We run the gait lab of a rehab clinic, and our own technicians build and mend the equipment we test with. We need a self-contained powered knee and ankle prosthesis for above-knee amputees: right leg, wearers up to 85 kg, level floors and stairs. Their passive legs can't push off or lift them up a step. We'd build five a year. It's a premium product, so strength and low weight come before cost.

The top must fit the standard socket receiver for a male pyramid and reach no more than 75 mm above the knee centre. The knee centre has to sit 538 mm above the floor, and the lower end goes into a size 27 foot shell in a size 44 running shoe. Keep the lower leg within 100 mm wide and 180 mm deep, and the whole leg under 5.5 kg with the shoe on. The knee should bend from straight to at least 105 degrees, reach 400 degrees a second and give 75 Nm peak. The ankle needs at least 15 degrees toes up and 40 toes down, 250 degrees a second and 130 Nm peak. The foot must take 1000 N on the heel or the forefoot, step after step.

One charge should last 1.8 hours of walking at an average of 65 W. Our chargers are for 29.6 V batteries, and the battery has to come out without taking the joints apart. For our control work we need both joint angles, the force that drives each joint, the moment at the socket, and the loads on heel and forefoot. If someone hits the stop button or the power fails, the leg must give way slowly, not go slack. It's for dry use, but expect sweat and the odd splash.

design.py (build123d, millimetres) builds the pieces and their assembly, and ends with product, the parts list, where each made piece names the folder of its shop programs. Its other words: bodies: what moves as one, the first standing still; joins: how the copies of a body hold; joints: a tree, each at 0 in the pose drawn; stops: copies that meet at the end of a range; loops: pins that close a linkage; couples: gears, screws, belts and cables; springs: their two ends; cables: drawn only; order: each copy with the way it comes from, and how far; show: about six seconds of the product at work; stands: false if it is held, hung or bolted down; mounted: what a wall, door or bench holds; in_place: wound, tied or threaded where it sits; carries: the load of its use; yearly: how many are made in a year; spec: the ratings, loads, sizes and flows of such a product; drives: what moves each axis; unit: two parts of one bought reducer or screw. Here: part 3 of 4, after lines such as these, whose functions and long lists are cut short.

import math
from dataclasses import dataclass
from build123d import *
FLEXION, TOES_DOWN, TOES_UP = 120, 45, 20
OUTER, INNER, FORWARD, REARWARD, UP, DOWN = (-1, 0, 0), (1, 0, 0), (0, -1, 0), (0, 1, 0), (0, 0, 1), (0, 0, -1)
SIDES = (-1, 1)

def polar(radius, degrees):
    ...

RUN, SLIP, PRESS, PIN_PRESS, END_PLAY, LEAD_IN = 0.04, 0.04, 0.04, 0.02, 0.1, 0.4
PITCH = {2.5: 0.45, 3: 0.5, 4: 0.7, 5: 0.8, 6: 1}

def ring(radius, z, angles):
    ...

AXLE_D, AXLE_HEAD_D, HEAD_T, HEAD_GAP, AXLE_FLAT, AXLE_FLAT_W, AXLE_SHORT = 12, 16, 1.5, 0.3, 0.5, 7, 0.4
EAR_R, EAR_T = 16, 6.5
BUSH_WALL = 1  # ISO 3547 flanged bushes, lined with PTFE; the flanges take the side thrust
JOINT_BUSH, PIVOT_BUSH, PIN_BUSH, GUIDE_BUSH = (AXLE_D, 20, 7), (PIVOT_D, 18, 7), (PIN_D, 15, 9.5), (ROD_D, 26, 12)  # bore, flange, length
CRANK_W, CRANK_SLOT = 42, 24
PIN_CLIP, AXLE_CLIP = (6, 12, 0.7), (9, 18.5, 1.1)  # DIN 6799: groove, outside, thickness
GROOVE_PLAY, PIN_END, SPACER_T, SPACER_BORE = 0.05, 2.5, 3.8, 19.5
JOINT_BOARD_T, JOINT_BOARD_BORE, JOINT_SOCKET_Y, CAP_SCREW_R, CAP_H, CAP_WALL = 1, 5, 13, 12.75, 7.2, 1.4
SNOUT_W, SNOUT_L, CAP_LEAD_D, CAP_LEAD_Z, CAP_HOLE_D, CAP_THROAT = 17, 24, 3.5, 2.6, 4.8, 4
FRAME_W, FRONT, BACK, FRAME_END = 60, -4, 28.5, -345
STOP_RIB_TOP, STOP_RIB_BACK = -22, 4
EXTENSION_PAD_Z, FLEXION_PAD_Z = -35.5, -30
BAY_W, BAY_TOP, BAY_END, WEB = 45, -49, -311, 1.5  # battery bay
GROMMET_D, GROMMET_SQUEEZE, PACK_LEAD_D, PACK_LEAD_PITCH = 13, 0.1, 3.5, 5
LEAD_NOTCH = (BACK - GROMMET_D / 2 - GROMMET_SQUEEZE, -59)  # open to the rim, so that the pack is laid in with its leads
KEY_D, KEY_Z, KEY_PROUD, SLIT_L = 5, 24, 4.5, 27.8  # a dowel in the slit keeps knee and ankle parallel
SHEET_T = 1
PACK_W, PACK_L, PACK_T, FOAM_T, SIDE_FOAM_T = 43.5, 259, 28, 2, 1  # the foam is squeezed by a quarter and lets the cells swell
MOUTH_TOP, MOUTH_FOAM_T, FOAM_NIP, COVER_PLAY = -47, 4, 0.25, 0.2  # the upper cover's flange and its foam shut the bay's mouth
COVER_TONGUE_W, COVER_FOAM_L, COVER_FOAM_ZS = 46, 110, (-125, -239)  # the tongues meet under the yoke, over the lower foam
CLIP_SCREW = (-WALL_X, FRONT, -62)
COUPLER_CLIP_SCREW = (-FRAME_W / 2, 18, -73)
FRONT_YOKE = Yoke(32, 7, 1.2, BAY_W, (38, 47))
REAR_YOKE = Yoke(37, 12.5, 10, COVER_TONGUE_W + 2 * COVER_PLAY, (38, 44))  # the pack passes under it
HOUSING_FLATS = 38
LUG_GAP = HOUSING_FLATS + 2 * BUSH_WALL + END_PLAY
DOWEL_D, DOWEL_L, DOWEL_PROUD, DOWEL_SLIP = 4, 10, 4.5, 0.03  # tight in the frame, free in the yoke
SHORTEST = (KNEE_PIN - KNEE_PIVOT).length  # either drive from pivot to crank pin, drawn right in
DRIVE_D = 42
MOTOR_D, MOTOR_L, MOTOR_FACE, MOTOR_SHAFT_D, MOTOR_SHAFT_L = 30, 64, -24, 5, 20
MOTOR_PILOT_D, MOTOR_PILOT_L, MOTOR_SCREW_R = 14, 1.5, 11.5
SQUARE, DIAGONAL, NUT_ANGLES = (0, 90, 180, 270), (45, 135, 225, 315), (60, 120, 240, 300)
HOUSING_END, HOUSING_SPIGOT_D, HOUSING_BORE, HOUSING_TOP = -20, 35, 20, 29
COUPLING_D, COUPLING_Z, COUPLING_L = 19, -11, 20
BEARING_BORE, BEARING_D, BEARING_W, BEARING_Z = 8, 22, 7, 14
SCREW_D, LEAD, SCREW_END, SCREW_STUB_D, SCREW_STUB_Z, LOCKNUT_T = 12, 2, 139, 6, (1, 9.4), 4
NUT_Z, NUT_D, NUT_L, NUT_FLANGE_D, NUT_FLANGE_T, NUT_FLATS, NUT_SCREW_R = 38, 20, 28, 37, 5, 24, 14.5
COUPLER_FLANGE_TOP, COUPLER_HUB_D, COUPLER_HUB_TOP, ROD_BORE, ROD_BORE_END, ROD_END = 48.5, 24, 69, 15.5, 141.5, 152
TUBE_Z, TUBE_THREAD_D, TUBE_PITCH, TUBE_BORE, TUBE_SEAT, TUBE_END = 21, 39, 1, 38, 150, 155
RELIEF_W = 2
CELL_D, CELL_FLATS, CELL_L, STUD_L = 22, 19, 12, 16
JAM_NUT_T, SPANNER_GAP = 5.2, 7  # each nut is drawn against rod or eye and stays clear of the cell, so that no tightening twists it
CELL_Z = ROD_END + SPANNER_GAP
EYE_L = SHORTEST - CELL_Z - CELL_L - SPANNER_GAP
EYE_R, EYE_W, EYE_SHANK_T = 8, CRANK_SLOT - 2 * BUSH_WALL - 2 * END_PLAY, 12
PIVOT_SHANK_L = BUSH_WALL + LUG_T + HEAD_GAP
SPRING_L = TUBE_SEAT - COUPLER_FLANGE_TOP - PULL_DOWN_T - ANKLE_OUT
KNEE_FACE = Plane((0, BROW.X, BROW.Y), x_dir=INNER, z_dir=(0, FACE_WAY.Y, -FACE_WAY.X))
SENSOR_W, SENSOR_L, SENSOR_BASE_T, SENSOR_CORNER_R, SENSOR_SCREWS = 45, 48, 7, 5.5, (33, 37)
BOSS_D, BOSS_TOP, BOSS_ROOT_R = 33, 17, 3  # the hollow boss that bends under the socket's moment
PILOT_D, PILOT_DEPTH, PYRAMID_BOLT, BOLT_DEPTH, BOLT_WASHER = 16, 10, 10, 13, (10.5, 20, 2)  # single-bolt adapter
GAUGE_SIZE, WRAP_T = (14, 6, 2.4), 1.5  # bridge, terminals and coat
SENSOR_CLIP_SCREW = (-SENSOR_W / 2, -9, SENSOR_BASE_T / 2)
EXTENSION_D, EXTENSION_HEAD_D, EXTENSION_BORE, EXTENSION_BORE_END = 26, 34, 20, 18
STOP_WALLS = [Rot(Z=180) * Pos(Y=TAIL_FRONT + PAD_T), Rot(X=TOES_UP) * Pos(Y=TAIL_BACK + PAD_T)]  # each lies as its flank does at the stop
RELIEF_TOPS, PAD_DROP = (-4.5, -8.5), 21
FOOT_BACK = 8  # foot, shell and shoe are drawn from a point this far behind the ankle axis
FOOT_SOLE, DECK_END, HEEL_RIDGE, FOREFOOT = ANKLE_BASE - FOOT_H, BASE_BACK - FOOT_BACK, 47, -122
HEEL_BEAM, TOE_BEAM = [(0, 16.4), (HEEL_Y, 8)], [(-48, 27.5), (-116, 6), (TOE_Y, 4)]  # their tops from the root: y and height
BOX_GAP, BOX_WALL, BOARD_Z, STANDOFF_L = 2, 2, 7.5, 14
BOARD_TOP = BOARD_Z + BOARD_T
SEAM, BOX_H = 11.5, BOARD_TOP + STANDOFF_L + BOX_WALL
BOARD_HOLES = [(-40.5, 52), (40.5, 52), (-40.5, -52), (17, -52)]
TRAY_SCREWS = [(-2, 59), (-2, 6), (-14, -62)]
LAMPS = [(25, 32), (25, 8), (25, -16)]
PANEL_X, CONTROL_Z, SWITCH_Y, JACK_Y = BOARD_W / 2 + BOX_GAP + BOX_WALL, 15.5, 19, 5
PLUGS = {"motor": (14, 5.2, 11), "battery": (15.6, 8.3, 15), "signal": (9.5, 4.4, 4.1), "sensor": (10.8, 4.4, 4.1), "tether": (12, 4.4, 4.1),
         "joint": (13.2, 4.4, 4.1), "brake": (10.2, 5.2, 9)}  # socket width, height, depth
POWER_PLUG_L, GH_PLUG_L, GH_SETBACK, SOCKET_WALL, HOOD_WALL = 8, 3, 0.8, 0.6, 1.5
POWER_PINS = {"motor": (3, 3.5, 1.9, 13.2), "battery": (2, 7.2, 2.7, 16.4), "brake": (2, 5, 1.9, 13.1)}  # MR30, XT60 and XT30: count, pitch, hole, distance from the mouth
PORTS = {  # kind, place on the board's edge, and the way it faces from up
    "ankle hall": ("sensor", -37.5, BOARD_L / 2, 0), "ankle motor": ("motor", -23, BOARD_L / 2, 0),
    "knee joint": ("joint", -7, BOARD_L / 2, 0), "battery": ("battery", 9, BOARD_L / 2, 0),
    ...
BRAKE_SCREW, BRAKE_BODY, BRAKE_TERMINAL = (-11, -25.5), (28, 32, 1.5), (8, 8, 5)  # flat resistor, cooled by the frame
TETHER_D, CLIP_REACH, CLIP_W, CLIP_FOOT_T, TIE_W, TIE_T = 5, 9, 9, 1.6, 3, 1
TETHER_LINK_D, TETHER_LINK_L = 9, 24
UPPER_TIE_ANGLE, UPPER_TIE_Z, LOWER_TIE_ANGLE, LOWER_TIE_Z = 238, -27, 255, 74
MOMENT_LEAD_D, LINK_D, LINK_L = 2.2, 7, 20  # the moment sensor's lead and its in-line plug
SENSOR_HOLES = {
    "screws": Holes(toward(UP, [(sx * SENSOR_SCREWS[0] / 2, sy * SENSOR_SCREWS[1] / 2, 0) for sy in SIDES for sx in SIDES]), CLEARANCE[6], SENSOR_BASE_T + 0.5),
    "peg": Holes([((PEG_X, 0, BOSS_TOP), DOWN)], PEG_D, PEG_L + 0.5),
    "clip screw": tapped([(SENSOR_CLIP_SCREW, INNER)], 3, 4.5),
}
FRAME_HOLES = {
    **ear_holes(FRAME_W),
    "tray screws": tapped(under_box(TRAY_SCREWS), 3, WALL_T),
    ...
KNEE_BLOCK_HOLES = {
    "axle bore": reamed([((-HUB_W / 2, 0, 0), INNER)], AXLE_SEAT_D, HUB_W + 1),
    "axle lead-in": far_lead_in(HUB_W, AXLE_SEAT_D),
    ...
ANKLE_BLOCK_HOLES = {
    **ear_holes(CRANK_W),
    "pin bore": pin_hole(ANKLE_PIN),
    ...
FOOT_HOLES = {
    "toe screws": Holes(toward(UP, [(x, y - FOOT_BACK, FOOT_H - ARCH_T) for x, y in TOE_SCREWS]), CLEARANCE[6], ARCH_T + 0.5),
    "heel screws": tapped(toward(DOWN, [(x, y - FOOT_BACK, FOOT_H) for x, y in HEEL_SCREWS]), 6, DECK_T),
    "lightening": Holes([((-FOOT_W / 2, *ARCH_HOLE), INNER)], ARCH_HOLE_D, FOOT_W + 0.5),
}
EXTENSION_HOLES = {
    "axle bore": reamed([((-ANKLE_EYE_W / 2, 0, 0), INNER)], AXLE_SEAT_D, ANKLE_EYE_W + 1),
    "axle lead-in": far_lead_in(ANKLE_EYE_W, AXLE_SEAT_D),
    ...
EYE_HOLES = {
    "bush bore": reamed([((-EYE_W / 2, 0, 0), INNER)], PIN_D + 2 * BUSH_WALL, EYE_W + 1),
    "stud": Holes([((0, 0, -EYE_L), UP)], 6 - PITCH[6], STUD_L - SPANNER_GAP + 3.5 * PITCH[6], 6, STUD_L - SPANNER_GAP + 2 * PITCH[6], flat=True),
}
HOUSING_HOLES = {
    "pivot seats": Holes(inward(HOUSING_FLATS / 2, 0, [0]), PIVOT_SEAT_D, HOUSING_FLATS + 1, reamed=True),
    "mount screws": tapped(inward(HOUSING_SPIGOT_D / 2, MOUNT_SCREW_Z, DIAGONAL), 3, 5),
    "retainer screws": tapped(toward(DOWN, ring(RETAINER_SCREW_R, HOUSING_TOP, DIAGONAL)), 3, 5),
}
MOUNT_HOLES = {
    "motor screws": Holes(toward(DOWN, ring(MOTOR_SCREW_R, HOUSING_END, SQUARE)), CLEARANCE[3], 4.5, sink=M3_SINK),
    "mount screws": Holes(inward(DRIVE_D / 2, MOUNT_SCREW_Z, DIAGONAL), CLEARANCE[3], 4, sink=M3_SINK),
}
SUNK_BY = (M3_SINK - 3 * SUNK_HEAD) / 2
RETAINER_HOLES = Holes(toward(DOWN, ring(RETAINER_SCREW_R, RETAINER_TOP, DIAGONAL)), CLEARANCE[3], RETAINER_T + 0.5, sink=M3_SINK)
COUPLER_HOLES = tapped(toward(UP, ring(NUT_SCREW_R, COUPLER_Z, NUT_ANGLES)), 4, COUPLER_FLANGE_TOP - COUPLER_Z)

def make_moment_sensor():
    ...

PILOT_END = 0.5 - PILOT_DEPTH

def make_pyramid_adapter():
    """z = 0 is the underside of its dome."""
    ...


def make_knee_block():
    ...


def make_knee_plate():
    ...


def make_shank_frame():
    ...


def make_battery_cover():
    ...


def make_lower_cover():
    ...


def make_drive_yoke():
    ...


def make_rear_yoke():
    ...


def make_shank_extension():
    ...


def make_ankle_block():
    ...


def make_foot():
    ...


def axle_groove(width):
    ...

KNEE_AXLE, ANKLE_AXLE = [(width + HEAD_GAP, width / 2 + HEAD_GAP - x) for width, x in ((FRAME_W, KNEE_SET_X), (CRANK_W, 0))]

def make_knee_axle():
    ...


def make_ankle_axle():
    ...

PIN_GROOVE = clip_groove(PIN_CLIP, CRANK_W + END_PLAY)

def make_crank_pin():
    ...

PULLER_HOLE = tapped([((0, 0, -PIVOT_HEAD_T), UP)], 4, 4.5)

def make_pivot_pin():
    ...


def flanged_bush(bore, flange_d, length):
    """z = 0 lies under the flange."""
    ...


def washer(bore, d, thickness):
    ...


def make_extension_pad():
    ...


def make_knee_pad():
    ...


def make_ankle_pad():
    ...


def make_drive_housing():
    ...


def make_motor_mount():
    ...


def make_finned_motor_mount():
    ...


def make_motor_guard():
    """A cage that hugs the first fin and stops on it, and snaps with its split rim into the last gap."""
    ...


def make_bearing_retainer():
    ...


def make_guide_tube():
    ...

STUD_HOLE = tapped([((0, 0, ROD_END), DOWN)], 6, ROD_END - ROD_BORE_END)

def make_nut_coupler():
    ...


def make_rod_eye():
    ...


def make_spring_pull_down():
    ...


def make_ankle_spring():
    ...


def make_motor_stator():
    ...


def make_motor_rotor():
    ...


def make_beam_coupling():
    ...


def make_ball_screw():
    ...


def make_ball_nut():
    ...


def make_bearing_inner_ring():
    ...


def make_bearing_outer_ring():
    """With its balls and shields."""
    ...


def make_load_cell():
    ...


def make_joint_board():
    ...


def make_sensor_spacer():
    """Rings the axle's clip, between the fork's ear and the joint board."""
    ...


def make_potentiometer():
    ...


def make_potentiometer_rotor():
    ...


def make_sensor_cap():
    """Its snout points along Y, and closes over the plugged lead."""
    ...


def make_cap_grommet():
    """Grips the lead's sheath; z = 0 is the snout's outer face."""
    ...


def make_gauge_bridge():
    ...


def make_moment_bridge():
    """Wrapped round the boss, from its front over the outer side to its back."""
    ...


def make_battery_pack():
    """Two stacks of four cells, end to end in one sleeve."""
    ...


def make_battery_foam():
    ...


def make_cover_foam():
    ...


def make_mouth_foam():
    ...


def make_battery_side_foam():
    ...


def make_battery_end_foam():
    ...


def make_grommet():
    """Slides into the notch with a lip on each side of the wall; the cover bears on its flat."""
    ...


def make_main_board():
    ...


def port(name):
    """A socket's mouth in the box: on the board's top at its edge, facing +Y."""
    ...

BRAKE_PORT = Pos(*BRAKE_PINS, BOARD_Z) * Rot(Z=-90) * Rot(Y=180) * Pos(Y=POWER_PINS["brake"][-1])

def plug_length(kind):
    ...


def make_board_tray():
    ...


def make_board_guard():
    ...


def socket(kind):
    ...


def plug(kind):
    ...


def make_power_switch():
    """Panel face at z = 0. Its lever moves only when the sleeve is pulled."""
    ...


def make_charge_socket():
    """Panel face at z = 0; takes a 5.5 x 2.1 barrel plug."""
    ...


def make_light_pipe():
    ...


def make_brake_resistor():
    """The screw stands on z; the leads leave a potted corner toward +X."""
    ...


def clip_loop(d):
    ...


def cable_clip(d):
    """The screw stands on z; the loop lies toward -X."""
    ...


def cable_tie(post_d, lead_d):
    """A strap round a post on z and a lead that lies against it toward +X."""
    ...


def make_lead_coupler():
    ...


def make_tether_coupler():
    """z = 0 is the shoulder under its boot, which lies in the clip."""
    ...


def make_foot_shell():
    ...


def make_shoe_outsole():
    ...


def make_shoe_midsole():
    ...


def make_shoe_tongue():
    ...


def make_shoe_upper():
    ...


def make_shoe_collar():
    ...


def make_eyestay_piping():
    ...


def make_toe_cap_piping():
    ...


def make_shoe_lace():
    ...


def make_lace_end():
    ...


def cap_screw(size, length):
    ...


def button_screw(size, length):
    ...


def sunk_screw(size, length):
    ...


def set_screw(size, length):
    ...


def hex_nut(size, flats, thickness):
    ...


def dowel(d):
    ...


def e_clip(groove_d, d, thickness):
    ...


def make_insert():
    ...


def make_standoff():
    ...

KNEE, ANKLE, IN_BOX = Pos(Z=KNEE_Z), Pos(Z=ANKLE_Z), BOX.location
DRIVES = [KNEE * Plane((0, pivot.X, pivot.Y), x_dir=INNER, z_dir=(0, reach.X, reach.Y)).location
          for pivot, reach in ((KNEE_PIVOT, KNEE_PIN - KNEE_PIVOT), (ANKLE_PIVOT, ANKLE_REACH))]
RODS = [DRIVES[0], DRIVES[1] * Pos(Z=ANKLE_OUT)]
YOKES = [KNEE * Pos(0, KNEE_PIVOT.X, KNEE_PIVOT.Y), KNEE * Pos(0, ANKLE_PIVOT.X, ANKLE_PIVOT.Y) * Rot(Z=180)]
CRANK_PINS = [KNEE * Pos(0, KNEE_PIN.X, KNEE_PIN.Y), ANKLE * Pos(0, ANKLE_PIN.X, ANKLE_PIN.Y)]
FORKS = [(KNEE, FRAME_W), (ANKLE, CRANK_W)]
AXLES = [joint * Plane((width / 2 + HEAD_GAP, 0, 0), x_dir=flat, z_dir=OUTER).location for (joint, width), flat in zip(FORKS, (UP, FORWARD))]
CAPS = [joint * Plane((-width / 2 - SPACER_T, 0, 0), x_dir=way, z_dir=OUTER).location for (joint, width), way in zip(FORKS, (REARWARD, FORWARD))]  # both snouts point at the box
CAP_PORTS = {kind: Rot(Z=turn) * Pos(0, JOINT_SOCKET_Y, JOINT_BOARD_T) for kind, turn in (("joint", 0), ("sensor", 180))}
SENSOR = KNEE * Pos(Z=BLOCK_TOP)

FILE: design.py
WRAP = SENSOR * Pos(Z=(SENSOR_BASE_T + BOSS_ROOT_R + BOSS_TOP) / 2)
ON_BACK = KNEE * Plane((0, BACK, 0), x_dir=OUTER, z_dir=REARWARD).location
BAY = KNEE * Plane((0, (FRONT + WEB + BACK) / 2, (BAY_TOP + BAY_END) / 2), x_dir=OUTER, z_dir=REARWARD).location
SHOD = Pos(Y=FOOT_BACK)
FOOT = SHOD * ANKLE * Pos(Z=FOOT_SOLE)
CLIP = KNEE * Plane(CLIP_SCREW, x_dir=INNER, z_dir=FORWARD).location
COUPLER_CLIP = KNEE * Plane(COUPLER_CLIP_SCREW, x_dir=REARWARD, z_dir=OUTER).location
SENSOR_CLIP = SENSOR * Plane(SENSOR_CLIP_SCREW, x_dir=DOWN, z_dir=OUTER).location
CONTROLS = [IN_BOX * Plane((PANEL_X, y, CONTROL_Z), x_dir=(0, 1, 0), z_dir=(1, 0, 0)).location for y in (SWITCH_Y, JACK_Y)]
UPPER_TIE = DRIVES[0] * Pos(Z=UPPER_TIE_Z) * Rot(Z=UPPER_TIE_ANGLE)
LOWER_TIE = ANKLE * Pos(Z=LOWER_TIE_Z) * Rot(Z=LOWER_TIE_ANGLE)


def in_clip(clip, d, along=0):
    """A point on the axis of a clip's loop."""
    x, z = clip_loop(d)
    return (clip * Pos(x, along, z)).position


def on_beam(beam, distance):
    """A place on top of one of the foot's beams, that far from its root."""
    root, tip = (Vector(0, y, z) for y, z in beam[:2])
    way = (tip - root).normalized()
    return FOOT * Plane(root + way * distance, x_dir=INNER, z_dir=Vector(INNER).cross(way) * math.copysign(1, way.Y)).location


GAUGES = [on_beam(HEEL_BEAM, 12), on_beam(TOE_BEAM, 6)]  # 35 mm from the heel's ridge and 68 mm from the forefoot


def across(x, side):
    """On the cross axis at x, with z toward that side."""
    return Pos(X=x) * Rot(Y=90 * side)


def in_holes(holes, proud=0):
    """Places for screws whose heads bear that far outside the holes' mouths."""
    return [Plane(Vector(place) - Vector(way) * proud, z_dir=-Vector(way)).location for place, way in holes.mouths]


def copies(piece, places):
    return [place * piece for place in places]


def in_each(units, *places):
    return [unit * place for unit in units for place in places]


if __name__ == "__main__":
    m3x6, m3x8, sunk = button_screw(3, 6), button_screw(3, 8), sunk_screw(3, 8)
    ports = {kind: [IN_BOX * port(name) for name in PORTS if PORTS[name][0] == kind] for kind in PLUGS}
    for kind, place in CAP_PORTS.items():
        ports[kind] += in_each(CAPS, place)
    assembly = Compound(children=[
        SENSOR * Pos(Z=BOSS_TOP) * make_pyramid_adapter(),  # Pyramid adapter-1
        SENSOR * make_moment_sensor(),  # Moment sensor-1
        SENSOR * Rot(X=180) * washer(*BOLT_WASHER),  # Pyramid washer-1
        SENSOR * Rot(X=180) * Pos(Z=BOLT_WASHER[2]) * cap_screw(PYRAMID_BOLT, 20),  # Pyramid bolt-1
        WRAP * make_moment_bridge(),  # Moment bridge-1
        *copies(cap_screw(6, 16), in_each([KNEE], *in_holes(KNEE_BLOCK_HOLES["sensor screws"], SENSOR_BASE_T))),  # Adapter screw
        KNEE * make_knee_block(),  # Knee block-1
        KNEE * KNEE_FACE.location * make_knee_plate(),  # Knee plate-1
        *copies(m3x6, in_each([KNEE], *in_holes(KNEE_BLOCK_HOLES["plate screws"], SHEET_T))),  # Plate screw
        KNEE * make_shank_frame(),  # Shank frame-1
        KNEE * Pos(0, FRONT, EXTENSION_PAD_Z) * Rot(X=90) * make_extension_pad(),  # Extension pad-1
        KNEE * Pos(0, STOP_RIB_BACK, FLEXION_PAD_Z) * Rot(X=-90) * make_knee_pad(),  # Knee pad-1
        BAY * Pos(Z=-PACK_T / 2) * make_battery_pack(),  # Battery pack-1
        BAY * Pos(Z=(FRONT + WEB - BACK) / 2) * make_battery_foam(),  # Battery foam-1
        *copies(make_cover_foam(), [ON_BACK * Pos(0, z, -FOAM_T) for z in COVER_FOAM_ZS]),  # Cover foam
        *copies(make_battery_side_foam(), [BAY * Rot(Y=turn) * Pos(Z=-BAY_W / 2) for turn in (90, -90)]),  # Battery side foam
        BAY * Rot(X=-90) * Pos(Z=(BAY_END - BAY_TOP) / 2) * make_battery_end_foam(),  # Battery end foam-1
        KNEE * Pos(0, (STOP_RIB_BACK + BACK) / 2 - FOAM_NIP, MOUTH_TOP - MOUTH_FOAM_T) * make_mouth_foam(),  # Mouth foam-1
        KNEE * Pos(0, *LEAD_NOTCH) * across(-FRAME_W / 2, 1) * make_grommet(),  # Grommet-1
        ON_BACK * make_battery_cover(),  # Battery cover-1
        ON_BACK * make_lower_cover(),  # Lower cover-1
        *copies(m3x6, in_each([KNEE], *in_holes(FRAME_HOLES["cover screws"], SHEET_T))),  # Cover screw
        YOKES[0] * make_drive_yoke(),  # Drive yoke-1
        YOKES[1] * make_rear_yoke(),  # Rear yoke-1
        *copies(dowel(DOWEL_D), in_each([KNEE], *in_holes(FRAME_HOLES["yoke dowels"], DOWEL_PROUD - DOWEL_L))),  # Dowel
        *copies(cap_screw(4, 16), in_each([KNEE], *in_holes(FRAME_HOLES["yoke screws"], FRONT_YOKE.base)[:4])),  # Yoke screw
        *copies(cap_screw(4, 20), in_each([KNEE], *in_holes(FRAME_HOLES["yoke screws"], REAR_YOKE.base)[4:])),  # Rear yoke screw
        ANKLE * make_shank_extension(),  # Shank extension-1
        ANKLE * in_holes(EXTENSION_HOLES["key"], KEY_PROUD - DOWEL_L)[0] * dowel(KEY_D),  # Key dowel-1
        *copies(cap_screw(5, 25), in_each([KNEE], *in_holes(FRAME_HOLES["pinch ways"]))),  # Pinch screw
        ANKLE * make_ankle_block(),  # Ankle block-1
        *copies(make_ankle_pad(), [ANKLE * wall * Pos(Z=-PAD_DROP) * Rot(X=90) for wall in STOP_WALLS]),  # Ankle pad
        FOOT * make_foot(),  # Foot-1
        *copies(cap_screw(6, 30), in_each([FOOT], *in_holes(FOOT_HOLES["toe screws"]))),  # Foot screw
        *copies(cap_screw(6, 20), in_each([ANKLE], *in_holes(ANKLE_BLOCK_HOLES["heel screws"]))),  # Heel screw
        *copies(make_gauge_bridge(), GAUGES),  # Gauge bridge

        AXLES[0] * make_knee_axle(),  # Knee axle-1
        AXLES[1] * make_ankle_axle(),  # Ankle axle-1
        *copies(set_screw(4, 8), [at * Pos(Z=flat_at) * across(AXLE_D / 2 - AXLE_FLAT + 8, 1) for at, (_, flat_at) in zip(AXLES, (KNEE_AXLE, ANKLE_AXLE))]),  # Axle set screw
        *copies(flanged_bush(*JOINT_BUSH), [at * across(s * (width / 2 - EAR_T), s) for at, width in FORKS for s in SIDES]),  # Joint bush
        *copies(e_clip(*AXLE_CLIP), [at * Pos(Z=axle_groove(width)[1][0]) for at, (width, _) in zip(AXLES, (KNEE_AXLE, ANKLE_AXLE))]),  # Axle clip
        *copies(make_sensor_spacer(), in_each(CAPS, Pos(Z=-SPACER_T))),  # Sensor spacer
        *copies(make_joint_board(), CAPS),  # Joint board

        *copies(make_potentiometer(), in_each(CAPS, Pos(Z=JOINT_BOARD_T))),  # Potentiometer
        *copies(make_potentiometer_rotor(), [at * Pos(Z=HEAD_GAP + width + SPACER_T + JOINT_BOARD_T) for at, (_, width) in zip(AXLES, FORKS)]),  # Potentiometer rotor
        *copies(make_sensor_cap(), in_each(CAPS, Pos(Z=JOINT_BOARD_T))),  # Sensor cap
        *copies(make_cap_grommet(), in_each(CAPS, Pos(0, SNOUT_L, JOINT_BOARD_T + CAP_LEAD_Z) * Rot(X=-90))),  # Cap grommet
        *copies(button_screw(2.5, 16), in_each(CAPS, *[Pos(s * CAP_SCREW_R, 0, JOINT_BOARD_T + CAP_H) for s in SIDES])),  # Cap screw
        *copies(make_crank_pin(), in_each(CRANK_PINS, across(-CRANK_W / 2, 1))),  # Crank pin
        *copies(e_clip(*PIN_CLIP), in_each(CRANK_PINS, across(PIN_GROOVE[1][0] - CRANK_W / 2, 1) * Rot(Z=180))),  # E-clip
        *copies(make_pivot_pin(), in_each(DRIVES, *[across(s * (HOUSING_FLATS / 2 + PIVOT_SHANK_L), -s) for s in SIDES])),  # Pivot pin
        *copies(flanged_bush(*PIVOT_BUSH), in_each(DRIVES, *[across(s * LUG_GAP / 2, s) for s in SIDES])),  # Pivot bush
        *copies(flanged_bush(*PIN_BUSH), in_each(CRANK_PINS, *[across(s * EYE_W / 2, -s) for s in SIDES])),  # Pin bush

        *copies(make_drive_housing(), DRIVES),  # Drive housing
        DRIVES[0] * make_motor_mount(),  # Motor mount-1
        DRIVES[1] * make_finned_motor_mount(),  # Finned motor mount-1
        DRIVES[1] * make_motor_guard(),  # Motor guard-1
        *copies(sunk, in_each(DRIVES, *in_holes(MOUNT_HOLES["mount screws"], -SUNK_BY))),  # Mount screw
        *copies(make_motor_stator(), in_each(DRIVES, Pos(Z=MOTOR_FACE))),  # Motor stator
        *copies(make_motor_rotor(), in_each(DRIVES, Pos(Z=MOTOR_FACE))),  # Motor rotor
        *copies(sunk, in_each(DRIVES, *in_holes(MOUNT_HOLES["motor screws"], -SUNK_BY))),  # Motor screw
        *copies(make_beam_coupling(), in_each(DRIVES, Pos(Z=COUPLING_Z))),  # Beam coupling
        *copies(hex_nut(BEARING_BORE, 13, LOCKNUT_T), in_each(DRIVES, Pos(Z=BEARING_Z - LOCKNUT_T))),  # Locknut
        *copies(make_bearing_inner_ring(), in_each(DRIVES, Pos(Z=BEARING_Z), Pos(Z=BEARING_Z + BEARING_W))),  # Bearing inner ring
        *copies(make_bearing_outer_ring(), in_each(DRIVES, Pos(Z=BEARING_Z), Pos(Z=BEARING_Z + BEARING_W))),  # Bearing outer ring
        *copies(make_bearing_retainer(), DRIVES),  # Bearing retainer
        *copies(sunk, in_each(DRIVES, *in_holes(RETAINER_HOLES, -SUNK_BY))),  # Retainer screw
        *copies(make_ball_screw(), DRIVES),  # Ball screw
        *copies(make_ball_nut(), in_each(RODS, Pos(Z=NUT_Z))),  # Ball nut
        *copies(button_screw(4, 10), in_each(RODS, *in_holes(COUPLER_HOLES, NUT_FLANGE_T))),  # Flange screw
        *copies(make_nut_coupler(), RODS),  # Nut coupler
        *copies(make_guide_tube(), DRIVES),  # Guide tube
        *copies(flanged_bush(*GUIDE_BUSH), in_each(DRIVES, Pos(Z=TUBE_END) * Rot(X=180))),  # Guide bush
        *copies(make_load_cell(), in_each(RODS, Pos(Z=CELL_Z))),  # Load cell
        *copies(hex_nut(6, 10, JAM_NUT_T), in_each(RODS, Pos(Z=ROD_END), Pos(Z=SHORTEST - EYE_L - JAM_NUT_T))),  # Jam nut
        *copies(make_rod_eye(), in_each(RODS, Pos(Z=SHORTEST))),  # Rod eye
        RODS[1] * Pos(Z=COUPLER_FLANGE_TOP) * make_spring_pull_down(),  # Spring pull-down-1
        DRIVES[1] * Pos(Z=TUBE_SEAT - SPRING_L) * make_ankle_spring(),  # Ankle spring-1

        IN_BOX * make_board_tray(),  # Board tray-1
        *copies(m3x8, [IN_BOX * Pos(x, y, BOX_WALL) for x, y in TRAY_SCREWS]),  # Tray screw
        *copies(make_insert(), [IN_BOX * Pos(x, y, BOARD_Z) for x, y in BOARD_HOLES]),  # Insert
        IN_BOX * Pos(*BRAKE_SCREW) * make_brake_resistor(),  # Brake resistor-1
        IN_BOX * Pos(*BRAKE_SCREW, BRAKE_BODY[2]) * m3x8,  # Resistor screw-1
        IN_BOX * BRAKE_PORT * socket("brake"),  # Brake socket-1
        IN_BOX * BRAKE_PORT * plug("brake"),  # Brake plug-1
        IN_BOX * Pos(Z=BOARD_Z) * make_main_board(),  # Main board-1
        *copies(make_standoff(), [IN_BOX * Pos(x, y, BOARD_TOP) for x, y in BOARD_HOLES]),  # Standoff
        IN_BOX * make_board_guard(),  # Board guard-1
        *copies(m3x8, [IN_BOX * Pos(x, y, BOX_H) for x, y in BOARD_HOLES]),  # Guard screw
        *copies(make_light_pipe(), [IN_BOX * Pos(x, y, BOX_H) for x, y in LAMPS]),  # Light pipe
        CONTROLS[0] * make_power_switch(),  # Power switch-1
        CONTROLS[1] * make_charge_socket(),  # Charge socket-1
        CONTROLS[0] * hex_nut(6, 8, 1.6),  # Switch nut-1
        CONTROLS[1] * Pos(Z=-BOX_WALL - 2) * hex_nut(8, 10, 2),  # Socket nut-1
        *copies(socket("motor"), ports["motor"]),  # Phase socket
        *copies(plug("motor"), ports["motor"]),  # Phase plug
        *copies(socket("battery"), ports["battery"]),  # Supply socket
        *copies(plug("battery"), ports["battery"]),  # Supply plug
        *copies(socket("signal"), ports["signal"]),  # Signal socket
        *copies(plug("signal"), ports["signal"]),  # Signal plug
        *copies(socket("sensor"), ports["sensor"]),  # Sensor socket
        *copies(plug("sensor"), ports["sensor"]),  # Sensor plug
        ports["tether"][0] * socket("tether"),  # Tether socket-1
        ports["tether"][0] * plug("tether"),  # Tether plug-1
        *copies(socket("joint"), ports["joint"]),  # Joint socket
        *copies(plug("joint"), ports["joint"]),  # Joint plug
        CLIP * cable_clip(TETHER_D),  # Cable clip-1
        COUPLER_CLIP * cable_clip(LINK_D),  # Coupler clip-1
        SENSOR_CLIP * cable_clip(MOMENT_LEAD_D),  # Sensor clip-1
        *copies(m3x6, in_each([CLIP, COUPLER_CLIP, SENSOR_CLIP], Pos(Z=CLIP_FOOT_T))),  # Clip screw
        UPPER_TIE * cable_tie(DRIVE_D, CAP_LEAD_D),  # Long cable tie-1
        LOWER_TIE * cable_tie(EXTENSION_D - SLIP, CAP_LEAD_D),  # Short cable tie-1
        Pos(in_clip(COUPLER_CLIP, LINK_D)) * make_lead_coupler(),  # Lead coupler-1
        Pos(in_clip(CLIP, TETHER_D, -CLIP_W / 2)) * make_tether_coupler(),  # Tether coupler-1

        SHOD * make_foot_shell(),  # Foot shell-1
        SHOD * make_shoe_outsole(),  # Shoe outsole-1
        SHOD * make_shoe_midsole(),  # Shoe midsole-1
        SHOD * make_shoe_upper(),  # Shoe upper-1
        SHOD * make_shoe_collar(),  # Shoe collar-1
        SHOD * make_shoe_tongue(),  # Shoe tongue-1
        SHOD * make_eyestay_piping(),  # Eyestay piping-1
        SHOD * make_toe_cap_piping(),  # Toe cap piping-1
        SHOD * make_shoe_lace(),  # Shoe lace-1
        SHOD * make_lace_end(),  # Lace end-1
    ])


# ================================================================ Product
def named(piece, first, last=None):
    return [f"{piece}-{n}" for n in range(first, (last or first) + 1)]


def of_joint(k, *pieces):
    """The copies that belong to the knee (0) or the ankle (1); a piece is a name, or a name and its count in each."""
    counted = [p if isinstance(p, tuple) else (p, 1) for p in pieces]
    return [copy for piece, count in counted for copy in named(piece, k * count + 1, (k + 1) * count)]


def spot(place, *point):
    return [round(v, 4) for v in (place * Pos(*point)).position]


def heading(place, way=UP):
    return [round(v, 6) for v in (place * Pos(*way)).position - place.position]


def put(what, way, travel=40, **more):
    return {"put": [what] if isinstance(what, str) else what, "from": list(way), "travel": travel, **more}


def thread(male, d, pitch, start, end):
    return {"male": male, "d": d, "pitch": pitch, "from": list(start), "to": list(end)}


def threads(*groups):
    return [thread(False, h.tap, PITCH[h.tap], place, Vector(place) + Vector(way) * h.tap_depth) for h in groups if h.tap for place, way in h.mouths]


def made(name, material, finish, **more):
    return {name: {"folder": name.lower().replace(" ", "_").replace("-", "_"), "material": material, "finish": finish, **more}}


def lead(d, finish, *stations):
    return {"d": d, "finish": finish, "through": [[body, list(point), list(Vector(*way).normalized())] for body, point, way in stations]}


def at_plug(name, aside=0):
    """The first station of a lead: it leaves the back of its plug."""
    place, kind = IN_BOX * port(name), PORTS[name][0]
    return "shank", spot(place, aside, plug_length(kind), PLUGS[kind][1] / 2), heading(place, (0, 1, 0))


def at_motor(k, z):
    return f"{JOINTS[k]} drive", spot(DRIVES[k], -MOTOR_D / 2, 0, MOTOR_FACE - MOTOR_L + z), INNER


def at_cell(k):
    return f"{JOINTS[k]} rod", spot(RODS[k], -CELL_D / 2, 0, CELL_Z + CELL_L / 2), INNER


def into_cap(k):
    return [(("shank", "foot")[k], spot(CAPS[k], 0, y, JOINT_BOARD_T + CAP_LEAD_Z), heading(CAPS[k], FORWARD)) for y in (SNOUT_L + 1, JOINT_SOCKET_Y + GH_PLUG_L)]


def drive_steps(k):
    one = lambda *pieces: of_joint(k, *pieces)
    name, out, back = JOINTS[k], heading(DRIVES[k]), heading(DRIVES[k], DOWN)
    bearings = zip(one(("Bearing inner ring", 2)), one(("Bearing outer ring", 2)))
    return [
        {"group": f"{name} screw set", "steps": [{"put": one("Ball screw", "Ball nut")}, put(one("Nut coupler"), out, 110), put(one(("Flange screw", 4)), back, 20)]},
        {"group": f"{name} motor set", "steps": [{"put": [MOUNT_COPIES[k]]}, put(one("Motor stator", "Motor rotor"), back, 70), put(one(("Motor screw", 4)), out, 30)]},
        {"group": f"{name} tube set", "steps": [{"put": one("Guide tube")}, put(one("Guide bush"), out, 15), *[put("Ankle spring-1", back, 140)] * k]},
        {"group": f"{name} eye set", "steps": [{"put": one("Rod eye")}, *[put(copy, way, 12) for copy, way in zip(one(("Pin bush", 2)), (OUTER, INNER))]]},
        {"group": f"{name} unit", "steps": [
            {"put": one("Drive housing")}, *[put(list(rings), out, 25) for rings in bearings],
            put(one("Bearing retainer"), out, 10), put(one(("Retainer screw", 4)), out, 15),
            put(f"@{name} screw set", out), put(one("Locknut"), back), put(one("Beam coupling"), back), put(f"@{name} motor set", back),
            *[put(copy, heading(DRIVES[k], polar(1, angle)), 15) for copy, angle in zip(one(("Mount screw", 4)), DIAGONAL)],
            *[put("Spring pull-down-1", out, 120)] * k, put(f"@{name} tube set", out, 180),
            put(f"Jam nut-{2 * k + 1}", out, 10), put(one("Load cell"), out, 20), put(f"Jam nut-{2 * k + 2}", out, 20), put(f"@{name} eye set", out, 20),
            *[put("Motor guard-1", back, 115)] * k]},
        {"group": f"{name} drive in its yoke", "steps": [
            {"put": [YOKE_COPIES[k]]}, *[put(copy, way, 10) for copy, way in zip(one(("Pivot bush", 2)), (INNER, OUTER))],
            put(f"@{name} unit", (FORWARD, REARWARD)[k], 70), *[put(copy, way, 25) for copy, way in zip(one(("Pivot pin", 2)), (OUTER, INNER))]]},
        {"group": f"{name} cap set", "steps": [{"put": one("Sensor cap")}, put(one("Cap grommet"), heading(CAPS[k], REARWARD), 10)]},
        {"group": f"{name} sensor", "steps": [{"put": one("Joint board")}, put(one("Potentiometer", "Potentiometer rotor") + under_cap(k, "socket"), OUTER, 10)]},
    ]


def under_cap(k, *parts):
    return [f"{kind.title()} {part}-{3 + k}" for part in parts for kind in CAP_PORTS]


def axle_steps(k, screw_way):
    one = lambda *pieces: of_joint(k, *pieces)
    return [put(f"{JOINTS[k].title()} axle-1", INNER, 70), put(one("Axle set screw"), screw_way),  # pressed home on a shim under its head, with the far ear backed
            put(one("Axle clip"), heading(AXLES[k], OUTER), 20), put(one("Sensor spacer"), OUTER, 10), put(f"@{JOINTS[k]} sensor", OUTER, 10),
            *[put(copy, heading(CAPS[k] * place, REARWARD), 8) for copy, place in zip(under_cap(k, "plug"), CAP_PORTS.values())],
            put(f"@{JOINTS[k]} cap set", OUTER, 10), put(one(("Cap screw", 2)), OUTER, 15)]


def pin_steps(k, way, screws):
    return [put(f"@{JOINTS[k]} drive in its yoke", way, 70), put(named(screws, 1, 4), way),
            put(of_joint(k, "Crank pin"), OUTER, 60), put(of_joint(k, "E-clip"), DOWN, 12)]


JOINTS, YOKE_COPIES, MOUNT_COPIES = ("knee", "ankle"), ("Drive yoke-1", "Rear yoke-1"), ("Motor mount-1", "Finned motor mount-1")
ALLOY, BLACK, MATT = "aluminium 7075-T6", "#1a1618 anodised aluminium", "#1d1e20 plastic"
MOTOR = "brushless DC motor 30 x 64, 4-pole, 200 W, 27.6 mNm/A, 0.12 Nm rated, 0.83 Nm peak at 30 A, 10000 rpm at 29.6 V, with Hall sensors and winding thermistor"
BALL_SCREW = "ball screw 12 x 2 with flanged nut and wipers, 4.2 kN static, ends machined"
THRUST_BEARING = "angular contact ball bearing 708, 8 x 22 x 7, shielded, matched for light preload"
POTENTIOMETER = "hollow-shaft rotary position potentiometer 10k, 11 mm, 4 mm D hole"
SHOE = {"bought": "running shoe, right, size 44", "prop": True}  # the wearer's own shoe, which the leg only wears
CONNECTORS = {"Phase": ("motor", "MR30 keyed 3-pole connector, 30 A peak", 1.2), "Supply": ("battery", "XT60 keyed 2-pole connector, 60 A peak", 3.5),
              **{kind.title(): (kind, f"JST GH latching {poles}-pole connector", 0.3) for poles, kind in enumerate(("signal", "sensor", "tether", "joint"), 5)}}
BUSHES = {"Joint bush": (JOINT_BUSH, 3.7), "Pivot bush": (PIVOT_BUSH, 3.2), "Pin bush": (PIN_BUSH, 3), "Guide bush": (GUIDE_BUSH, 7.7)}
PORT_COPIES = [(label, n, name) for label, (kind, *_) in CONNECTORS.items() for n, name in enumerate((p for p in PORTS if PORTS[p][0] == kind), 1)]
BAY_LINING = ["Battery foam-1", *named("Battery side foam", 1, 2), "Battery end foam-1"]
SOCKETS = [f"{label} socket-{n}" for label, n, _ in PORT_COPIES]
SHOE_PARTS = ["Shoe outsole-1", "Shoe midsole-1", "Shoe upper-1", "Shoe collar-1", "Shoe tongue-1", "Eyestay piping-1", "Toe cap piping-1", "Shoe lace-1", "Lace end-1"]
CONTROL_PADS = [(PANEL_X - 21, SWITCH_Y, 4.5, -16), (PANEL_X - 21, JACK_Y, 2, -13)]  # pads' X and Y, half their spacing, the terminals' depth

product = {
    "name": "Powered knee and ankle prosthesis",
    "yearly": 5,
    "pieces": {
        **made("Moment sensor", ALLOY, BLACK, threads=threads(*SENSOR_HOLES.values())),
        **made("Knee block", ALLOY, BLACK, threads=threads(*KNEE_BLOCK_HOLES.values())),
        **made("Knee plate", "aluminium 5052-H32", BLACK),
        **made("Shank frame", ALLOY, BLACK, threads=threads(*FRAME_HOLES.values())),
        **made("Battery cover", "aluminium 5052-H32", BLACK),
        **made("Lower cover", "aluminium 5052-H32", BLACK),
        **made("Drive yoke", ALLOY, BLACK),
        **made("Rear yoke", ALLOY, BLACK),
        **made("Shank extension", ALLOY, BLACK, threads=threads(*EXTENSION_HOLES.values())),
        **made("Ankle block", ALLOY, BLACK, threads=threads(*ANKLE_BLOCK_HOLES.values())),
        **made("Foot", ALLOY, BLACK, threads=threads(*FOOT_HOLES.values())),
        **made("Knee axle", "stainless steel 420", "stainless steel"),
        **made("Ankle axle", "stainless steel 420", "stainless steel"),
        **made("Crank pin", "stainless steel 420", "stainless steel"),
        **made("Pivot pin", "alloy steel 42CrMo4", "nickel", threads=threads(PULLER_HOLE)),  # tempered bar
        **made("Extension pad", "rubber", "black rubber"),  # urethane of 95 Shore A, at 7 MPa under 130 Nm
        **made("Knee pad", "rubber", "black rubber"),  # urethane of 95 Shore A
        **made("Ankle pad", "rubber", "black rubber"),  # urethane of 95 Shore A, at 8 MPa under what the spring leaves of 130 Nm
        **made("Battery foam", "foam", "dark grey foam"),
        **made("Battery side foam", "foam", "dark grey foam"),
        **made("Battery end foam", "foam", "dark grey foam"),
        **made("Cover foam", "foam", "dark grey foam"),
        **made("Mouth foam", "foam", "dark grey foam"),
        **made("Drive housing", ALLOY, BLACK, threads=[*threads(*HOUSING_HOLES.values()), thread(True, TUBE_THREAD_D, TUBE_PITCH, (0, 0, TUBE_Z + RELIEF_W), (0, 0, HOUSING_TOP))]),
        **made("Motor mount", ALLOY, BLACK),
        **made("Finned motor mount", ALLOY, BLACK),
        **made("Bearing retainer", ALLOY, BLACK),
        **made("Guide tube", ALLOY, BLACK, threads=[thread(False, TUBE_THREAD_D, TUBE_PITCH, (0, 0, TUBE_Z), (0, 0, HOUSING_TOP))]),
        **made("Nut coupler", ALLOY, "#2c2c2c anodised aluminium", threads=threads(STUD_HOLE, COUPLER_HOLES)),
        **made("Rod eye", ALLOY, "#2f3431 anodised aluminium", threads=threads(EYE_HOLES["stud"])),
        **made("Spring pull-down", ALLOY, BLACK),
        **made("Ankle spring", "stainless spring steel 301", "stainless steel"),
        **made("Motor guard", "PA12", MATT),
        **made("Sensor spacer", "PA12", MATT),
        **made("Sensor cap", "PA12", MATT),
        **made("Board tray", "PA12", MATT),
        **made("Board guard", "PA12", MATT),
        **made("Main board", "FR4", "green plastic"),
        **made("Joint board", "FR4", "black plastic"),

        "Pyramid adapter": {"bought": "male prosthetic pyramid adapter, single bolt M10, with pilot and peg, tested to ISO 10328 P6", "material": "stainless steel", "finish": "stainless steel",
                            "grams": 72, "threads": [thread(False, PYRAMID_BOLT, 1.5, (0, 0, PILOT_END), (0, 0, PILOT_END + BOLT_DEPTH))]},
        **{name: {"bought": f"self-lubricating flanged bush {bore} x {bore + 2 * BUSH_WALL} x {length}, flange {flange}, lined with PTFE", "material": "bronze", "finish": "bronze", "grams": grams}
           for name, ((bore, flange, length), grams) in BUSHES.items()},
        "Motor stator": {"bought": MOTOR, "material": "steel", "finish": "blackened steel", "grams": 215,
                         "threads": [thread(False, 3, PITCH[3], p, (p[0], p[1], -5.5)) for p in ring(MOTOR_SCREW_R, 0, SQUARE)]},
        "Motor rotor": {"bought": MOTOR, "material": "steel", "finish": "steel", "grams": 55},
        "Beam coupling": {"bought": "helical beam coupling 19 x 20, bores 5 and 6, 1.5 Nm, with clamp hubs", "material": "aluminium", "finish": "aluminium", "grams": 14},
        "Ball screw": {"bought": BALL_SCREW, "material": "steel", "finish": "steel", "grams": 98,
                       "threads": [thread(True, BEARING_BORE, 1, (0, 0, SCREW_STUB_Z[1]), (0, 0, BEARING_Z + 1.5))]},
        "Ball nut": {"bought": BALL_SCREW, "material": "steel", "finish": "steel", "grams": 60},
        "Bearing inner ring": {"bought": THRUST_BEARING, "material": "steel", "finish": "steel", "grams": 4},
        "Bearing outer ring": {"bought": THRUST_BEARING, "material": "steel", "finish": "steel", "grams": 8},
        "Load cell": {"bought": "tension and compression load cell 3 kN, 22 x 12, 19 across flats, M6 x 16 studs", "material": "stainless steel", "finish": "#363b38 paint", "grams": 35,
                      "threads": [thread(True, 6, 1, (0, 0, 0), (0, 0, -STUD_L)), thread(True, 6, 1, (0, 0, CELL_L), (0, 0, CELL_L + STUD_L))]},
        "Potentiometer": {"bought": POTENTIOMETER, "material": "plastic", "finish": "black plastic", "grams": 0.4},
        "Potentiometer rotor": {"bought": POTENTIOMETER, "material": "plastic", "finish": "white plastic", "grams": 0.1},
        "Gauge bridge": {"bought": "foil strain gauge full bridge 350 ohm, with terminals and coat", "material": "plastic", "finish": "#b5772b plastic", "grams": 0.3},
        "Moment bridge": {"bought": "wrap-round foil strain gauge full bridge 350 ohm, with terminals and coat", "material": "plastic", "finish": "#b5772b plastic", "grams": 0.6},
        "Brake resistor": {"bought": "flat braking resistor 2.4 ohm, thick film on steel, 32 x 28, 160 W on a heat sink, 500 W for 1 s, with leads", "material": "stainless steel", "finish": "#1f4d3a paint", "grams": 9},
        **{f"Brake {part}": {"bought": "XT30 keyed 2-pole connector, 30 A peak", "material": "plastic", "finish": "black plastic", "grams": 1} for part in ("socket", "plug")},
        "Battery pack": {"bought": "lithium polymer battery pack 29.6 V 4 Ah, 60 A peak, sleeved, with protection, balancer and thermistor", "material": "plastic", "finish": "#27408b plastic", "grams": 620},
        "Grommet": {"bought": "split slide-in grommet 13, with two holes of 3.5", "material": "rubber", "finish": "black rubber", "grams": 1.6},
        "Cap grommet": {"bought": "split grommet 4.8 x 3.5", "material": "rubber", "finish": "black rubber", "grams": 0.1},
        "Power switch": {"bought": "miniature toggle switch with locking lever, 50 V 3 A", "material": "steel", "finish": "chrome", "grams": 5, "threads": [thread(True, 6, 0.75, (0, 0, -BOX_WALL), (0, 0, 4))]},
        "Switch nut": {"bought": "panel nut M6 x 0.75", "material": "brass", "finish": "chrome", "threads": [thread(False, 6, 0.75, (0, 0, 0), (0, 0, 1.6))]},
        "Charge socket": {"bought": "panel socket 5.5 x 2.1, 48 V 4 A", "material": "brass", "finish": "brass", "grams": 3, "threads": [thread(True, 8, 0.75, (0, 0, 0), (0, 0, -8))]},
        "Socket nut": {"bought": "panel nut M8 x 0.75", "material": "brass", "finish": "brass", "threads": [thread(False, 8, 0.75, (0, 0, 0), (0, 0, 2))]},
        "Light pipe": {"bought": "flanged light pipe 3 x 14", "material": "PC", "finish": "clear", "grams": 0.1},
        **{f"{label} {part}": {"bought": name, "material": "plastic", "finish": "black plastic", "grams": grams}
           for label, (_, name, grams) in CONNECTORS.items() for part in ("socket", "plug")},
        "Lead coupler": {"bought": "in-line keyed 4-pole connector 7 x 20, mated", "material": "plastic", "finish": "black plastic", "grams": 3},
        "Tether coupler": {"bought": "in-line locking 7-pole connector with boot, mated", "material": "plastic", "finish": "#d8d0a8 plastic", "grams": 4},
        **{name: {"bought": f"nylon P-clip {d} mm", "material": "PA6", "finish": "black plastic", "grams": 0.5}
           for name, d in (("Cable clip", TETHER_D), ("Coupler clip", LINK_D), ("Sensor clip", MOMENT_LEAD_D))},
        "Long cable tie": {"bought": "cable tie 3 x 200", "material": "PA6", "finish": "black plastic", "grams": 0.6},
        "Short cable tie": {"bought": "cable tie 3 x 140", "material": "PA6", "finish": "black plastic", "grams": 0.4},
        "Foot shell": {"bought": "prosthetic foot shell, right, size 27", "material": "foam", "finish": "#d2a27c rubber", "grams": 240},
        "Shoe outsole": {**SHOE, "material": "rubber", "finish": "black rubber", "grams": 110},
        "Shoe midsole": {**SHOE, "material": "foam", "finish": "#d9d5bf plastic", "grams": 130},
        "Shoe upper": {**SHOE, "material": "fabric", "finish": "#c4bf9f fabric", "grams": 88},
        "Shoe tongue": {**SHOE, "material": "fabric", "finish": "#d2cda8 fabric", "grams": 10},
        **{name: {**SHOE, "material": "fabric", "finish": "black fabric", "grams": 1} for name in ("Eyestay piping", "Toe cap piping")},
        "Shoe collar": {**SHOE, "material": "foam", "finish": "black fabric", "grams": 5},
        **{name: {**SHOE, "material": "fabric", "finish": "#e6e2c8 fabric", "grams": grams} for name, grams in (("Shoe lace", 4.6), ("Lace end", 0.4))},

        "Pyramid bolt": {"bought": "ISO4762 M10x20"},  # class 10.9, drawn to 30 kN: the adapter stays seated up to 150 Nm
        "Pyramid washer": {"bought": "ISO7089 M10"},
        "Adapter screw": {"bought": "ISO4762 M6x16"},
        "Foot screw": {"bought": "ISO4762 M6x30"},
        "Heel screw": {"bought": "ISO4762 M6x20"},
        "Pinch screw": {"bought": "ISO4762 M5x25", "finish": "blackened steel"},  # drawn to 5 Nm
        **{name: {"bought": "ISO7380 M3x6", "finish": "blackened steel"} for name in ("Plate screw", "Cover screw")},
        **{name: {"bought": "ISO7380 M3x8"} for name in ("Tray screw", "Guard screw", "Resistor screw")},
        "Flange screw": {"bought": "ISO7380 M4x10", "finish": "blackened steel"},
        **{name: {"bought": "ISO10642 M3x8", "finish": "blackened steel"} for name in ("Mount screw", "Motor screw", "Retainer screw")},
        "Clip screw": {"bought": "ISO7380 M3x6"},
        "Cap screw": {"bought": "ISO7380 M2.5x16", "finish": "blackened steel"},
        "Yoke screw": {"bought": "ISO4762 M4x16", "finish": "blackened steel"},
        "Rear yoke screw": {"bought": "ISO4762 M4x20", "finish": "blackened steel"},
        "Axle set screw": {"bought": "ISO4026 M4x8"},
        "Dowel": {"bought": "ISO2338 4x10"},
        "Key dowel": {"bought": "ISO2338 5x10"},
        "E-clip": {"bought": "DIN6799 6"},
        "Axle clip": {"bought": "DIN6799 9"},
        "Locknut": {"bought": "ISO4035 M8x1"},
        "Jam nut": {"bought": "ISO4032 M6"},  # drawn to 6 Nm, seven times the ball screw's peak
        "Insert": {"bought": "INSERT M3x4"},
        "Standoff": {"bought": "hexagon spacer M3 x 14, male and female", "material": "aluminium", "finish": "aluminium", "grams": 1,
                     "threads": [thread(True, 3, PITCH[3], (0, 0, 0), (0, 0, -6)), thread(False, 3, PITCH[3], (0, 0, STANDOFF_L), (0, 0, STANDOFF_L - 8))]},
    },
    "bodies": {
        "thigh": ["Pyramid adapter-1", "Pyramid bolt-1", "Pyramid washer-1", "Moment sensor-1", "Moment bridge-1", "Sensor clip-1", "Clip screw-3", "Knee block-1", "Knee plate-1", "Knee axle-1",
                  *named("Adapter screw", 1, 4), *named("Plate screw", 1, 6), *of_joint(0, "Axle set screw", "Axle clip", "Potentiometer rotor", "Crank pin", "E-clip")],
        "shank": ["Shank frame-1", "Shank extension-1", "Key dowel-1", "Ankle axle-1", "Extension pad-1", "Knee pad-1", "Battery cover-1", "Battery pack-1", "Grommet-1",
                  "Switch nut-1", "Socket nut-1", "Board tray-1", "Main board-1", "Board guard-1", "Brake resistor-1", "Resistor screw-1",
                  "Power switch-1", "Charge socket-1", "Cable clip-1", "Coupler clip-1", "Short cable tie-1", "Lead coupler-1", "Tether coupler-1",
                  "Lower cover-1", "Mouth foam-1", "Brake socket-1", "Brake plug-1", *BAY_LINING, *YOKE_COPIES,
                  *of_joint(0, ("Cover foam", 2), ("Cover screw", 10), ("Dowel", 4), ("Yoke screw", 4), ("Rear yoke screw", 4),
                            ("Pinch screw", 2), ("Pivot bush", 4), ("Tray screw", 3), ("Insert", 4), ("Standoff", 4), ("Guard screw", 4), ("Light pipe", 3), ("Clip screw", 2),
                            ("Joint bush", 2), "Sensor spacer", "Joint board", "Potentiometer", "Sensor cap", "Cap grommet", ("Cap screw", 2)), *under_cap(0, "socket", "plug"),
                  *of_joint(1, "Axle set screw", "Axle clip", "Potentiometer rotor"), *SOCKETS, *[f"{label} plug-{n}" for label, n, _ in PORT_COPIES]],
        "foot": ["Ankle block-1", "Foot-1", "Foot shell-1", *SHOE_PARTS, *[copy for piece in ("Ankle pad", "Foot screw", "Heel screw", "Gauge bridge") for copy in named(piece, 1, 2)],
                 *of_joint(1, ("Joint bush", 2), "Sensor spacer", "Joint board", "Potentiometer", "Sensor cap", "Cap grommet", ("Cap screw", 2), "Crank pin", "E-clip"), *under_cap(1, "socket", "plug")],
        **{f"{name} drive": of_joint(k, "Drive housing", "Motor stator", "Bearing retainer", "Guide tube", "Guide bush", ("Mount screw", 4), ("Motor screw", 4),
                                     ("Retainer screw", 4), ("Bearing outer ring", 2), ("Pivot pin", 2)) + [MOUNT_COPIES[k], *(["Long cable tie-1"], ["Ankle spring-1", "Motor guard-1"])[k]]
           for k, name in enumerate(JOINTS)},
        **{f"{name} rotor": of_joint(k, "Motor rotor", "Beam coupling", "Ball screw", "Locknut", ("Bearing inner ring", 2)) for k, name in enumerate(JOINTS)},
        **{f"{name} rod": of_joint(k, "Ball nut", "Nut coupler", "Load cell", "Rod eye", ("Flange screw", 4), ("Jam nut", 2), ("Pin bush", 2))
           + ["Spring pull-down-1"] * k for k, name in enumerate(JOINTS)},
    },
    "joins": [  # locknuts, guide tubes and all screws in metal also take medium thread locker, and the pivot pins retaining compound, which are not listed
        *[[copy, "Shank frame-1", "press"] for copy in named("Joint bush", 1, 2) + named("Dowel", 1, 4)],
        *[[copy, "Ankle block-1", "press"] for copy in named("Joint bush", 3, 4) + ["Crank pin-2"]],
        ["Crank pin-1", "Knee block-1", "press"], ["Key dowel-1", "Shank extension-1", "press"], ["Shank frame-1", "Shank extension-1", "clamp"],
        ["Knee axle-1", "Knee block-1", "press"], ["Ankle axle-1", "Shank extension-1", "press"], ["Motor guard-1", "Finned motor mount-1", "snap"],
        ["Spring pull-down-1", "Nut coupler-2", "press"], ["Ankle spring-1", "Guide tube-2", "press"],
        *[[copy, *of_joint(k, host), "press"] for k in (0, 1) for piece, host in (("Pivot pin", "Drive housing"), ("Pin bush", "Rod eye")) for copy in of_joint(k, (piece, 2))],
        *[[copy, host, "press"] for k, host in enumerate(YOKE_COPIES) for copy in of_joint(k, ("Pivot bush", 2))],
        *[[copy, "Shank frame-1", "glue"] for copy in ("Extension pad-1", "Knee pad-1")],
        *[[copy, "Ankle block-1", "glue"] for copy in named("Ankle pad", 1, 2)],
        *[[copy, "Shank frame-1", "glue"] for copy in BAY_LINING],
        ["Cover foam-1", "Battery cover-1", "glue"], ["Mouth foam-1", "Battery cover-1", "glue"], ["Cover foam-2", "Lower cover-1", "glue"],
        ["Moment bridge-1", "Moment sensor-1", "glue"], *[[copy, "Foot-1", "glue"] for copy in named("Gauge bridge", 1, 2)],
        *[[*of_joint(k, a, b), how] for k in (0, 1) for a, b, how in (
            ("Guide bush", "Guide tube", "press"), ("Beam coupling", "Motor rotor", "clamp"), ("Beam coupling", "Ball screw", "clamp"), ("Potentiometer", "Joint board", "solder"),
            ("Cap grommet", "Sensor cap", "press"))],
        *[[copy, "Board tray-1", "press"] for copy in named("Insert", 1, 4)],  # knurled and melted in
        *[[copy, "Board guard-1", "glue"] for copy in named("Light pipe", 1, 3)],
        *[[copy, "Main board-1", "solder"] for copy in SOCKETS + ["Brake socket-1"]],
        *[[copy, *of_joint(k, "Joint board"), "solder"] for k in (0, 1) for copy in under_cap(k, "socket")],
        ["Long cable tie-1", "Motor mount-1", "tie"], ["Short cable tie-1", "Shank extension-1", "tie"],
        ["Coupler clip-1", "Lead coupler-1", "clamp"], ["Cable clip-1", "Tether coupler-1", "clamp"],
        ["Foot shell-1", "Foot-1", "snap"],  # stretched on until its lip lies over the heel
    ],
    "joints": [
        {"name": "knee", "type": "hinge", "on": "thigh", "moves": "shank", "at": spot(KNEE), "axis": INNER, "range": [0, FLEXION]},
        {"name": "ankle", "type": "hinge", "on": "shank", "moves": "foot", "at": spot(ANKLE), "axis": INNER, "range": [-TOES_UP, TOES_DOWN]},
        *[joint for name, unit in zip(JOINTS, DRIVES) for joint in (
            {"name": f"{name} drive", "type": "hinge", "on": "shank", "moves": f"{name} drive", "at": spot(unit), "axis": INNER},
            {"name": f"{name} rod", "type": "slide", "on": f"{name} drive", "moves": f"{name} rod", "at": spot(unit, 0, 0, TUBE_SEAT), "axis": heading(unit)},
            {"name": f"{name} rotor", "type": "hinge", "on": f"{name} drive", "moves": f"{name} rotor", "at": spot(unit, 0, 0, BEARING_Z + BEARING_W), "axis": heading(unit)})],
    ],

    "loops": [{"between": [f"{name} rod", crank], "at": spot(pin), "axis": INNER} for name, crank, pin in zip(JOINTS, ("thigh", "foot"), CRANK_PINS)],
    "couples": [{"follows": f"{name} rotor", "drive": f"{name} rod", "ratio": -360 / LEAD, "between": of_joint(k, "Ball screw", "Ball nut"), "unit": True} for k, name in enumerate(JOINTS)],
    "stops": [
        {"joint": "knee", "at": 0, "between": ["Knee block-1", "Extension pad-1"]}, {"joint": "knee", "at": FLEXION, "between": ["Knee block-1", "Knee pad-1"]},
        {"joint": "ankle", "at": TOES_DOWN, "between": ["Shank extension-1", "Ankle pad-1"]}, {"joint": "ankle", "at": -TOES_UP, "between": ["Shank extension-1", "Ankle pad-2"]},
    ],
    # The spring works one way: further toes down the pull-down leaves it, and the tube's seat holds it by its end coil.
    "springs": [{"copy": "Ankle spring-1", "from": ["ankle drive", spot(DRIVES[1], 0, 0, TUBE_SEAT)], "to": ["ankle rod", spot(DRIVES[1], 0, 0, TUBE_SEAT - SPRING_L)]}],
    #   Knee, 126 : 1 at best: 48 Nm straight, 70 at 15 degrees, 75 or more from 20 to 90 (94 at 55), and 46 at 120.
    #   Ankle, 181 : 1 at best: 100 Nm at 45 degrees toes down; with the spring 130 Nm take 26.5 A standing, and 21 A at 15 degrees toes up.
    "drives": [
        {"joint": "knee", "by": ["Motor stator-1", "Motor rotor-1"], "rated": 13.6, "peak": 75, "speed": 475, "brake": False},
        {"joint": "ankle", "by": ["Motor stator-2", "Motor rotor-2"], "rated": 19.5, "peak": 130, "speed": 330, "brake": False},
    ],
    # Rails
    #   29.6 V, 60 A peak: eight cells in series, red and black leads, XT60, 40 A time-lag fuse, clamp diode; feeds both bridges.
    #     A chopper, on at 33.9 V and off at 33.75 V, burns what a full (33.6 V) or open pack can't take: 2.4 ohm on an XT30 plug, 14 A, 480 W.
    #     The knee returns 410 W at most, for a quarter of a second, and about 70 J a stair.
    #   12 V, 0.6 A: converter for up to 72 V, behind the power switch.
    #   12 V for the gate drivers: through the tether's stop loop and a transistor that the controller holds on. When the stop button, the switch, a reset or the pack
    #     takes it away, the three low MOSFETs of each bridge close by themselves and short the motor, so that the joint yields slowly.
    #   Standby for those gates: 10 V from the bus, or 6 V from two lithium coin cells on the board, each behind a diode. It takes only leakage.
    #   +12 V and -12 V, 40 mA: isolated converter, for the bridge amplifiers. 5 V, 0.5 A: Hall sensors and bridges. 3.3 V, 0.3 A: logic and potentiometers.
    # Loads and inputs
    #   Each motor: a bridge of six 60 V MOSFETs with a shunt, MR30 plug, three cores of 1.5 mm2. Its Hall sensors and thermistor: GH 6-pole. There is no holding brake and no fan.
    #   Each load cell: its amplifier, GH 5-pole.
    #   Knee potentiometer: knee joint board, GH 8-pole at both ends; the moment bridge joins the main board's plug through an in-line plug.
    #   Ankle potentiometer: ankle joint board, GH 8-pole at both ends; heel and toe bridges plug into that board, GH 6-pole. At the knee an empty housing closes that socket.
    #   Tether: CAN and the normally closed stop button, in-line plug, GH 7-pole; to walk untethered, a shorting plug takes its place.
    #   Power switch and charging socket: two wires each to the board.
    "cables": [
        *[lead(PACK_LEAD_D, finish, at_plug("battery", s * POWER_PINS["battery"][1] / 2), ("shank", (-49 - 2 * s, 6 - 3 * s, 462 + 2 * s), (0, 0.55, 1)),
               *[("shank", spot(KNEE, x, LEAD_NOTCH[0], LEAD_NOTCH[1] + s * PACK_LEAD_PITCH / 2), INNER) for x in (-31, -PACK_W / 2)]) for s, finish in zip(SIDES, ("black rubber", "#c0281e rubber"))],
        lead(3.5, "#d8d0a8 rubber", at_plug("tether"), ("shank", in_clip(CLIP, TETHER_D, -CLIP_W / 2 - TETHER_LINK_L), UP)),
        lead(TETHER_D, "#d8d0a8 rubber", ("shank", in_clip(CLIP, TETHER_D, CLIP_W / 2 + 2), UP), ("shank", (-55, -12, 545), (-0.3, 0, 1)), ("shank", (-64, -14, 600), (-0.05, 0, 1))),
        lead(5, "black rubber", at_plug("knee motor"), ("shank", (-36, 10, 240), (0.1, -1, -1)), ("shank", (-35, -17, 227), (0.1, -1, -0.1)), at_motor(0, 4)),
        lead(3, "black rubber", at_plug("knee hall"), ("shank", (-35, 0, 247), (0.1, -1, -1.2)), ("shank", (-32, -24, 233), (0.2, -1, -0.2)), at_motor(0, 9)),
        lead(5, "black rubber", at_plug("ankle motor"), ("shank", (-43, 48, 456), REARWARD), ("shank", (-39, 71, 441), (0.5, 0.3, -1)), at_motor(1, 4)),
        lead(3, "black rubber", at_plug("ankle hall"), ("shank", (-44, 54, 440), REARWARD), ("shank", (-38, 69, 429), (0.8, 0.2, -1)), at_motor(1, 9)),
        lead(2.2, "black rubber", at_plug("knee force"), ("shank", (-54, -30, 494), UP), ("shank", (-43, -27, 507), INNER), at_cell(0)),
        lead(2.2, "black rubber", at_plug("ankle force"), ("shank", (-28, 36, 228), (0.2, -0.2, -1)), ("ankle drive", (-28, 30, 190), DOWN), ("ankle rod", (-29, 40, 130), (0.1, 1, -0.4)), at_cell(1)),
        lead(CAP_LEAD_D, "black rubber", at_plug("knee joint", 3), ("shank", (-39.5, 1, 470), (0.05, -0.03, 1)), *into_cap(0)),
        lead(MOMENT_LEAD_D, "black rubber", at_plug("knee joint", -3), ("shank", in_clip(COUPLER_CLIP, LINK_D, LINK_L / 2), UP)),
        lead(MOMENT_LEAD_D, "black rubber", ("thigh", spot(WRAP, *polar(BOSS_D / 2 + WRAP_T, 155)), (-0.8, -0.6, 0)),  # clamped on both links, and slack over the knee's axis
             *[("thigh", in_clip(SENSOR_CLIP, MOMENT_LEAD_D, s * CLIP_W / 2), FORWARD) for s in SIDES], ("thigh", spot(KNEE, -36, -24, 34), (-0.65, 0, -0.75)),
             ("thigh", spot(KNEE, -46, -12, 8), (0, 0.7, -0.7)), ("shank", spot(KNEE, -46, 6, -26), DOWN), ("shank", in_clip(COUPLER_CLIP, LINK_D, -LINK_L / 2), DOWN)),
        lead(CAP_LEAD_D, "black rubber", at_plug("ankle joint"), ("shank", (-31, -63, 326), (1, -0.1, -0.8)), ("knee drive", spot(UPPER_TIE, (DRIVE_D + CAP_LEAD_D) / 2, 0, 14), heading(UPPER_TIE, DOWN))),
        lead(CAP_LEAD_D, "#d8d0a8 rubber", *[("knee drive", spot(UPPER_TIE, (DRIVE_D + CAP_LEAD_D) / 2, 0, z), heading(UPPER_TIE, DOWN)) for z in (14, -34)],
             ("shank", (-10, -48, 213), (0.2, 1, -1)), ("shank", spot(LOWER_TIE, (EXTENSION_D + CAP_LEAD_D) / 2, 0, TIE_W / 2), DOWN)),
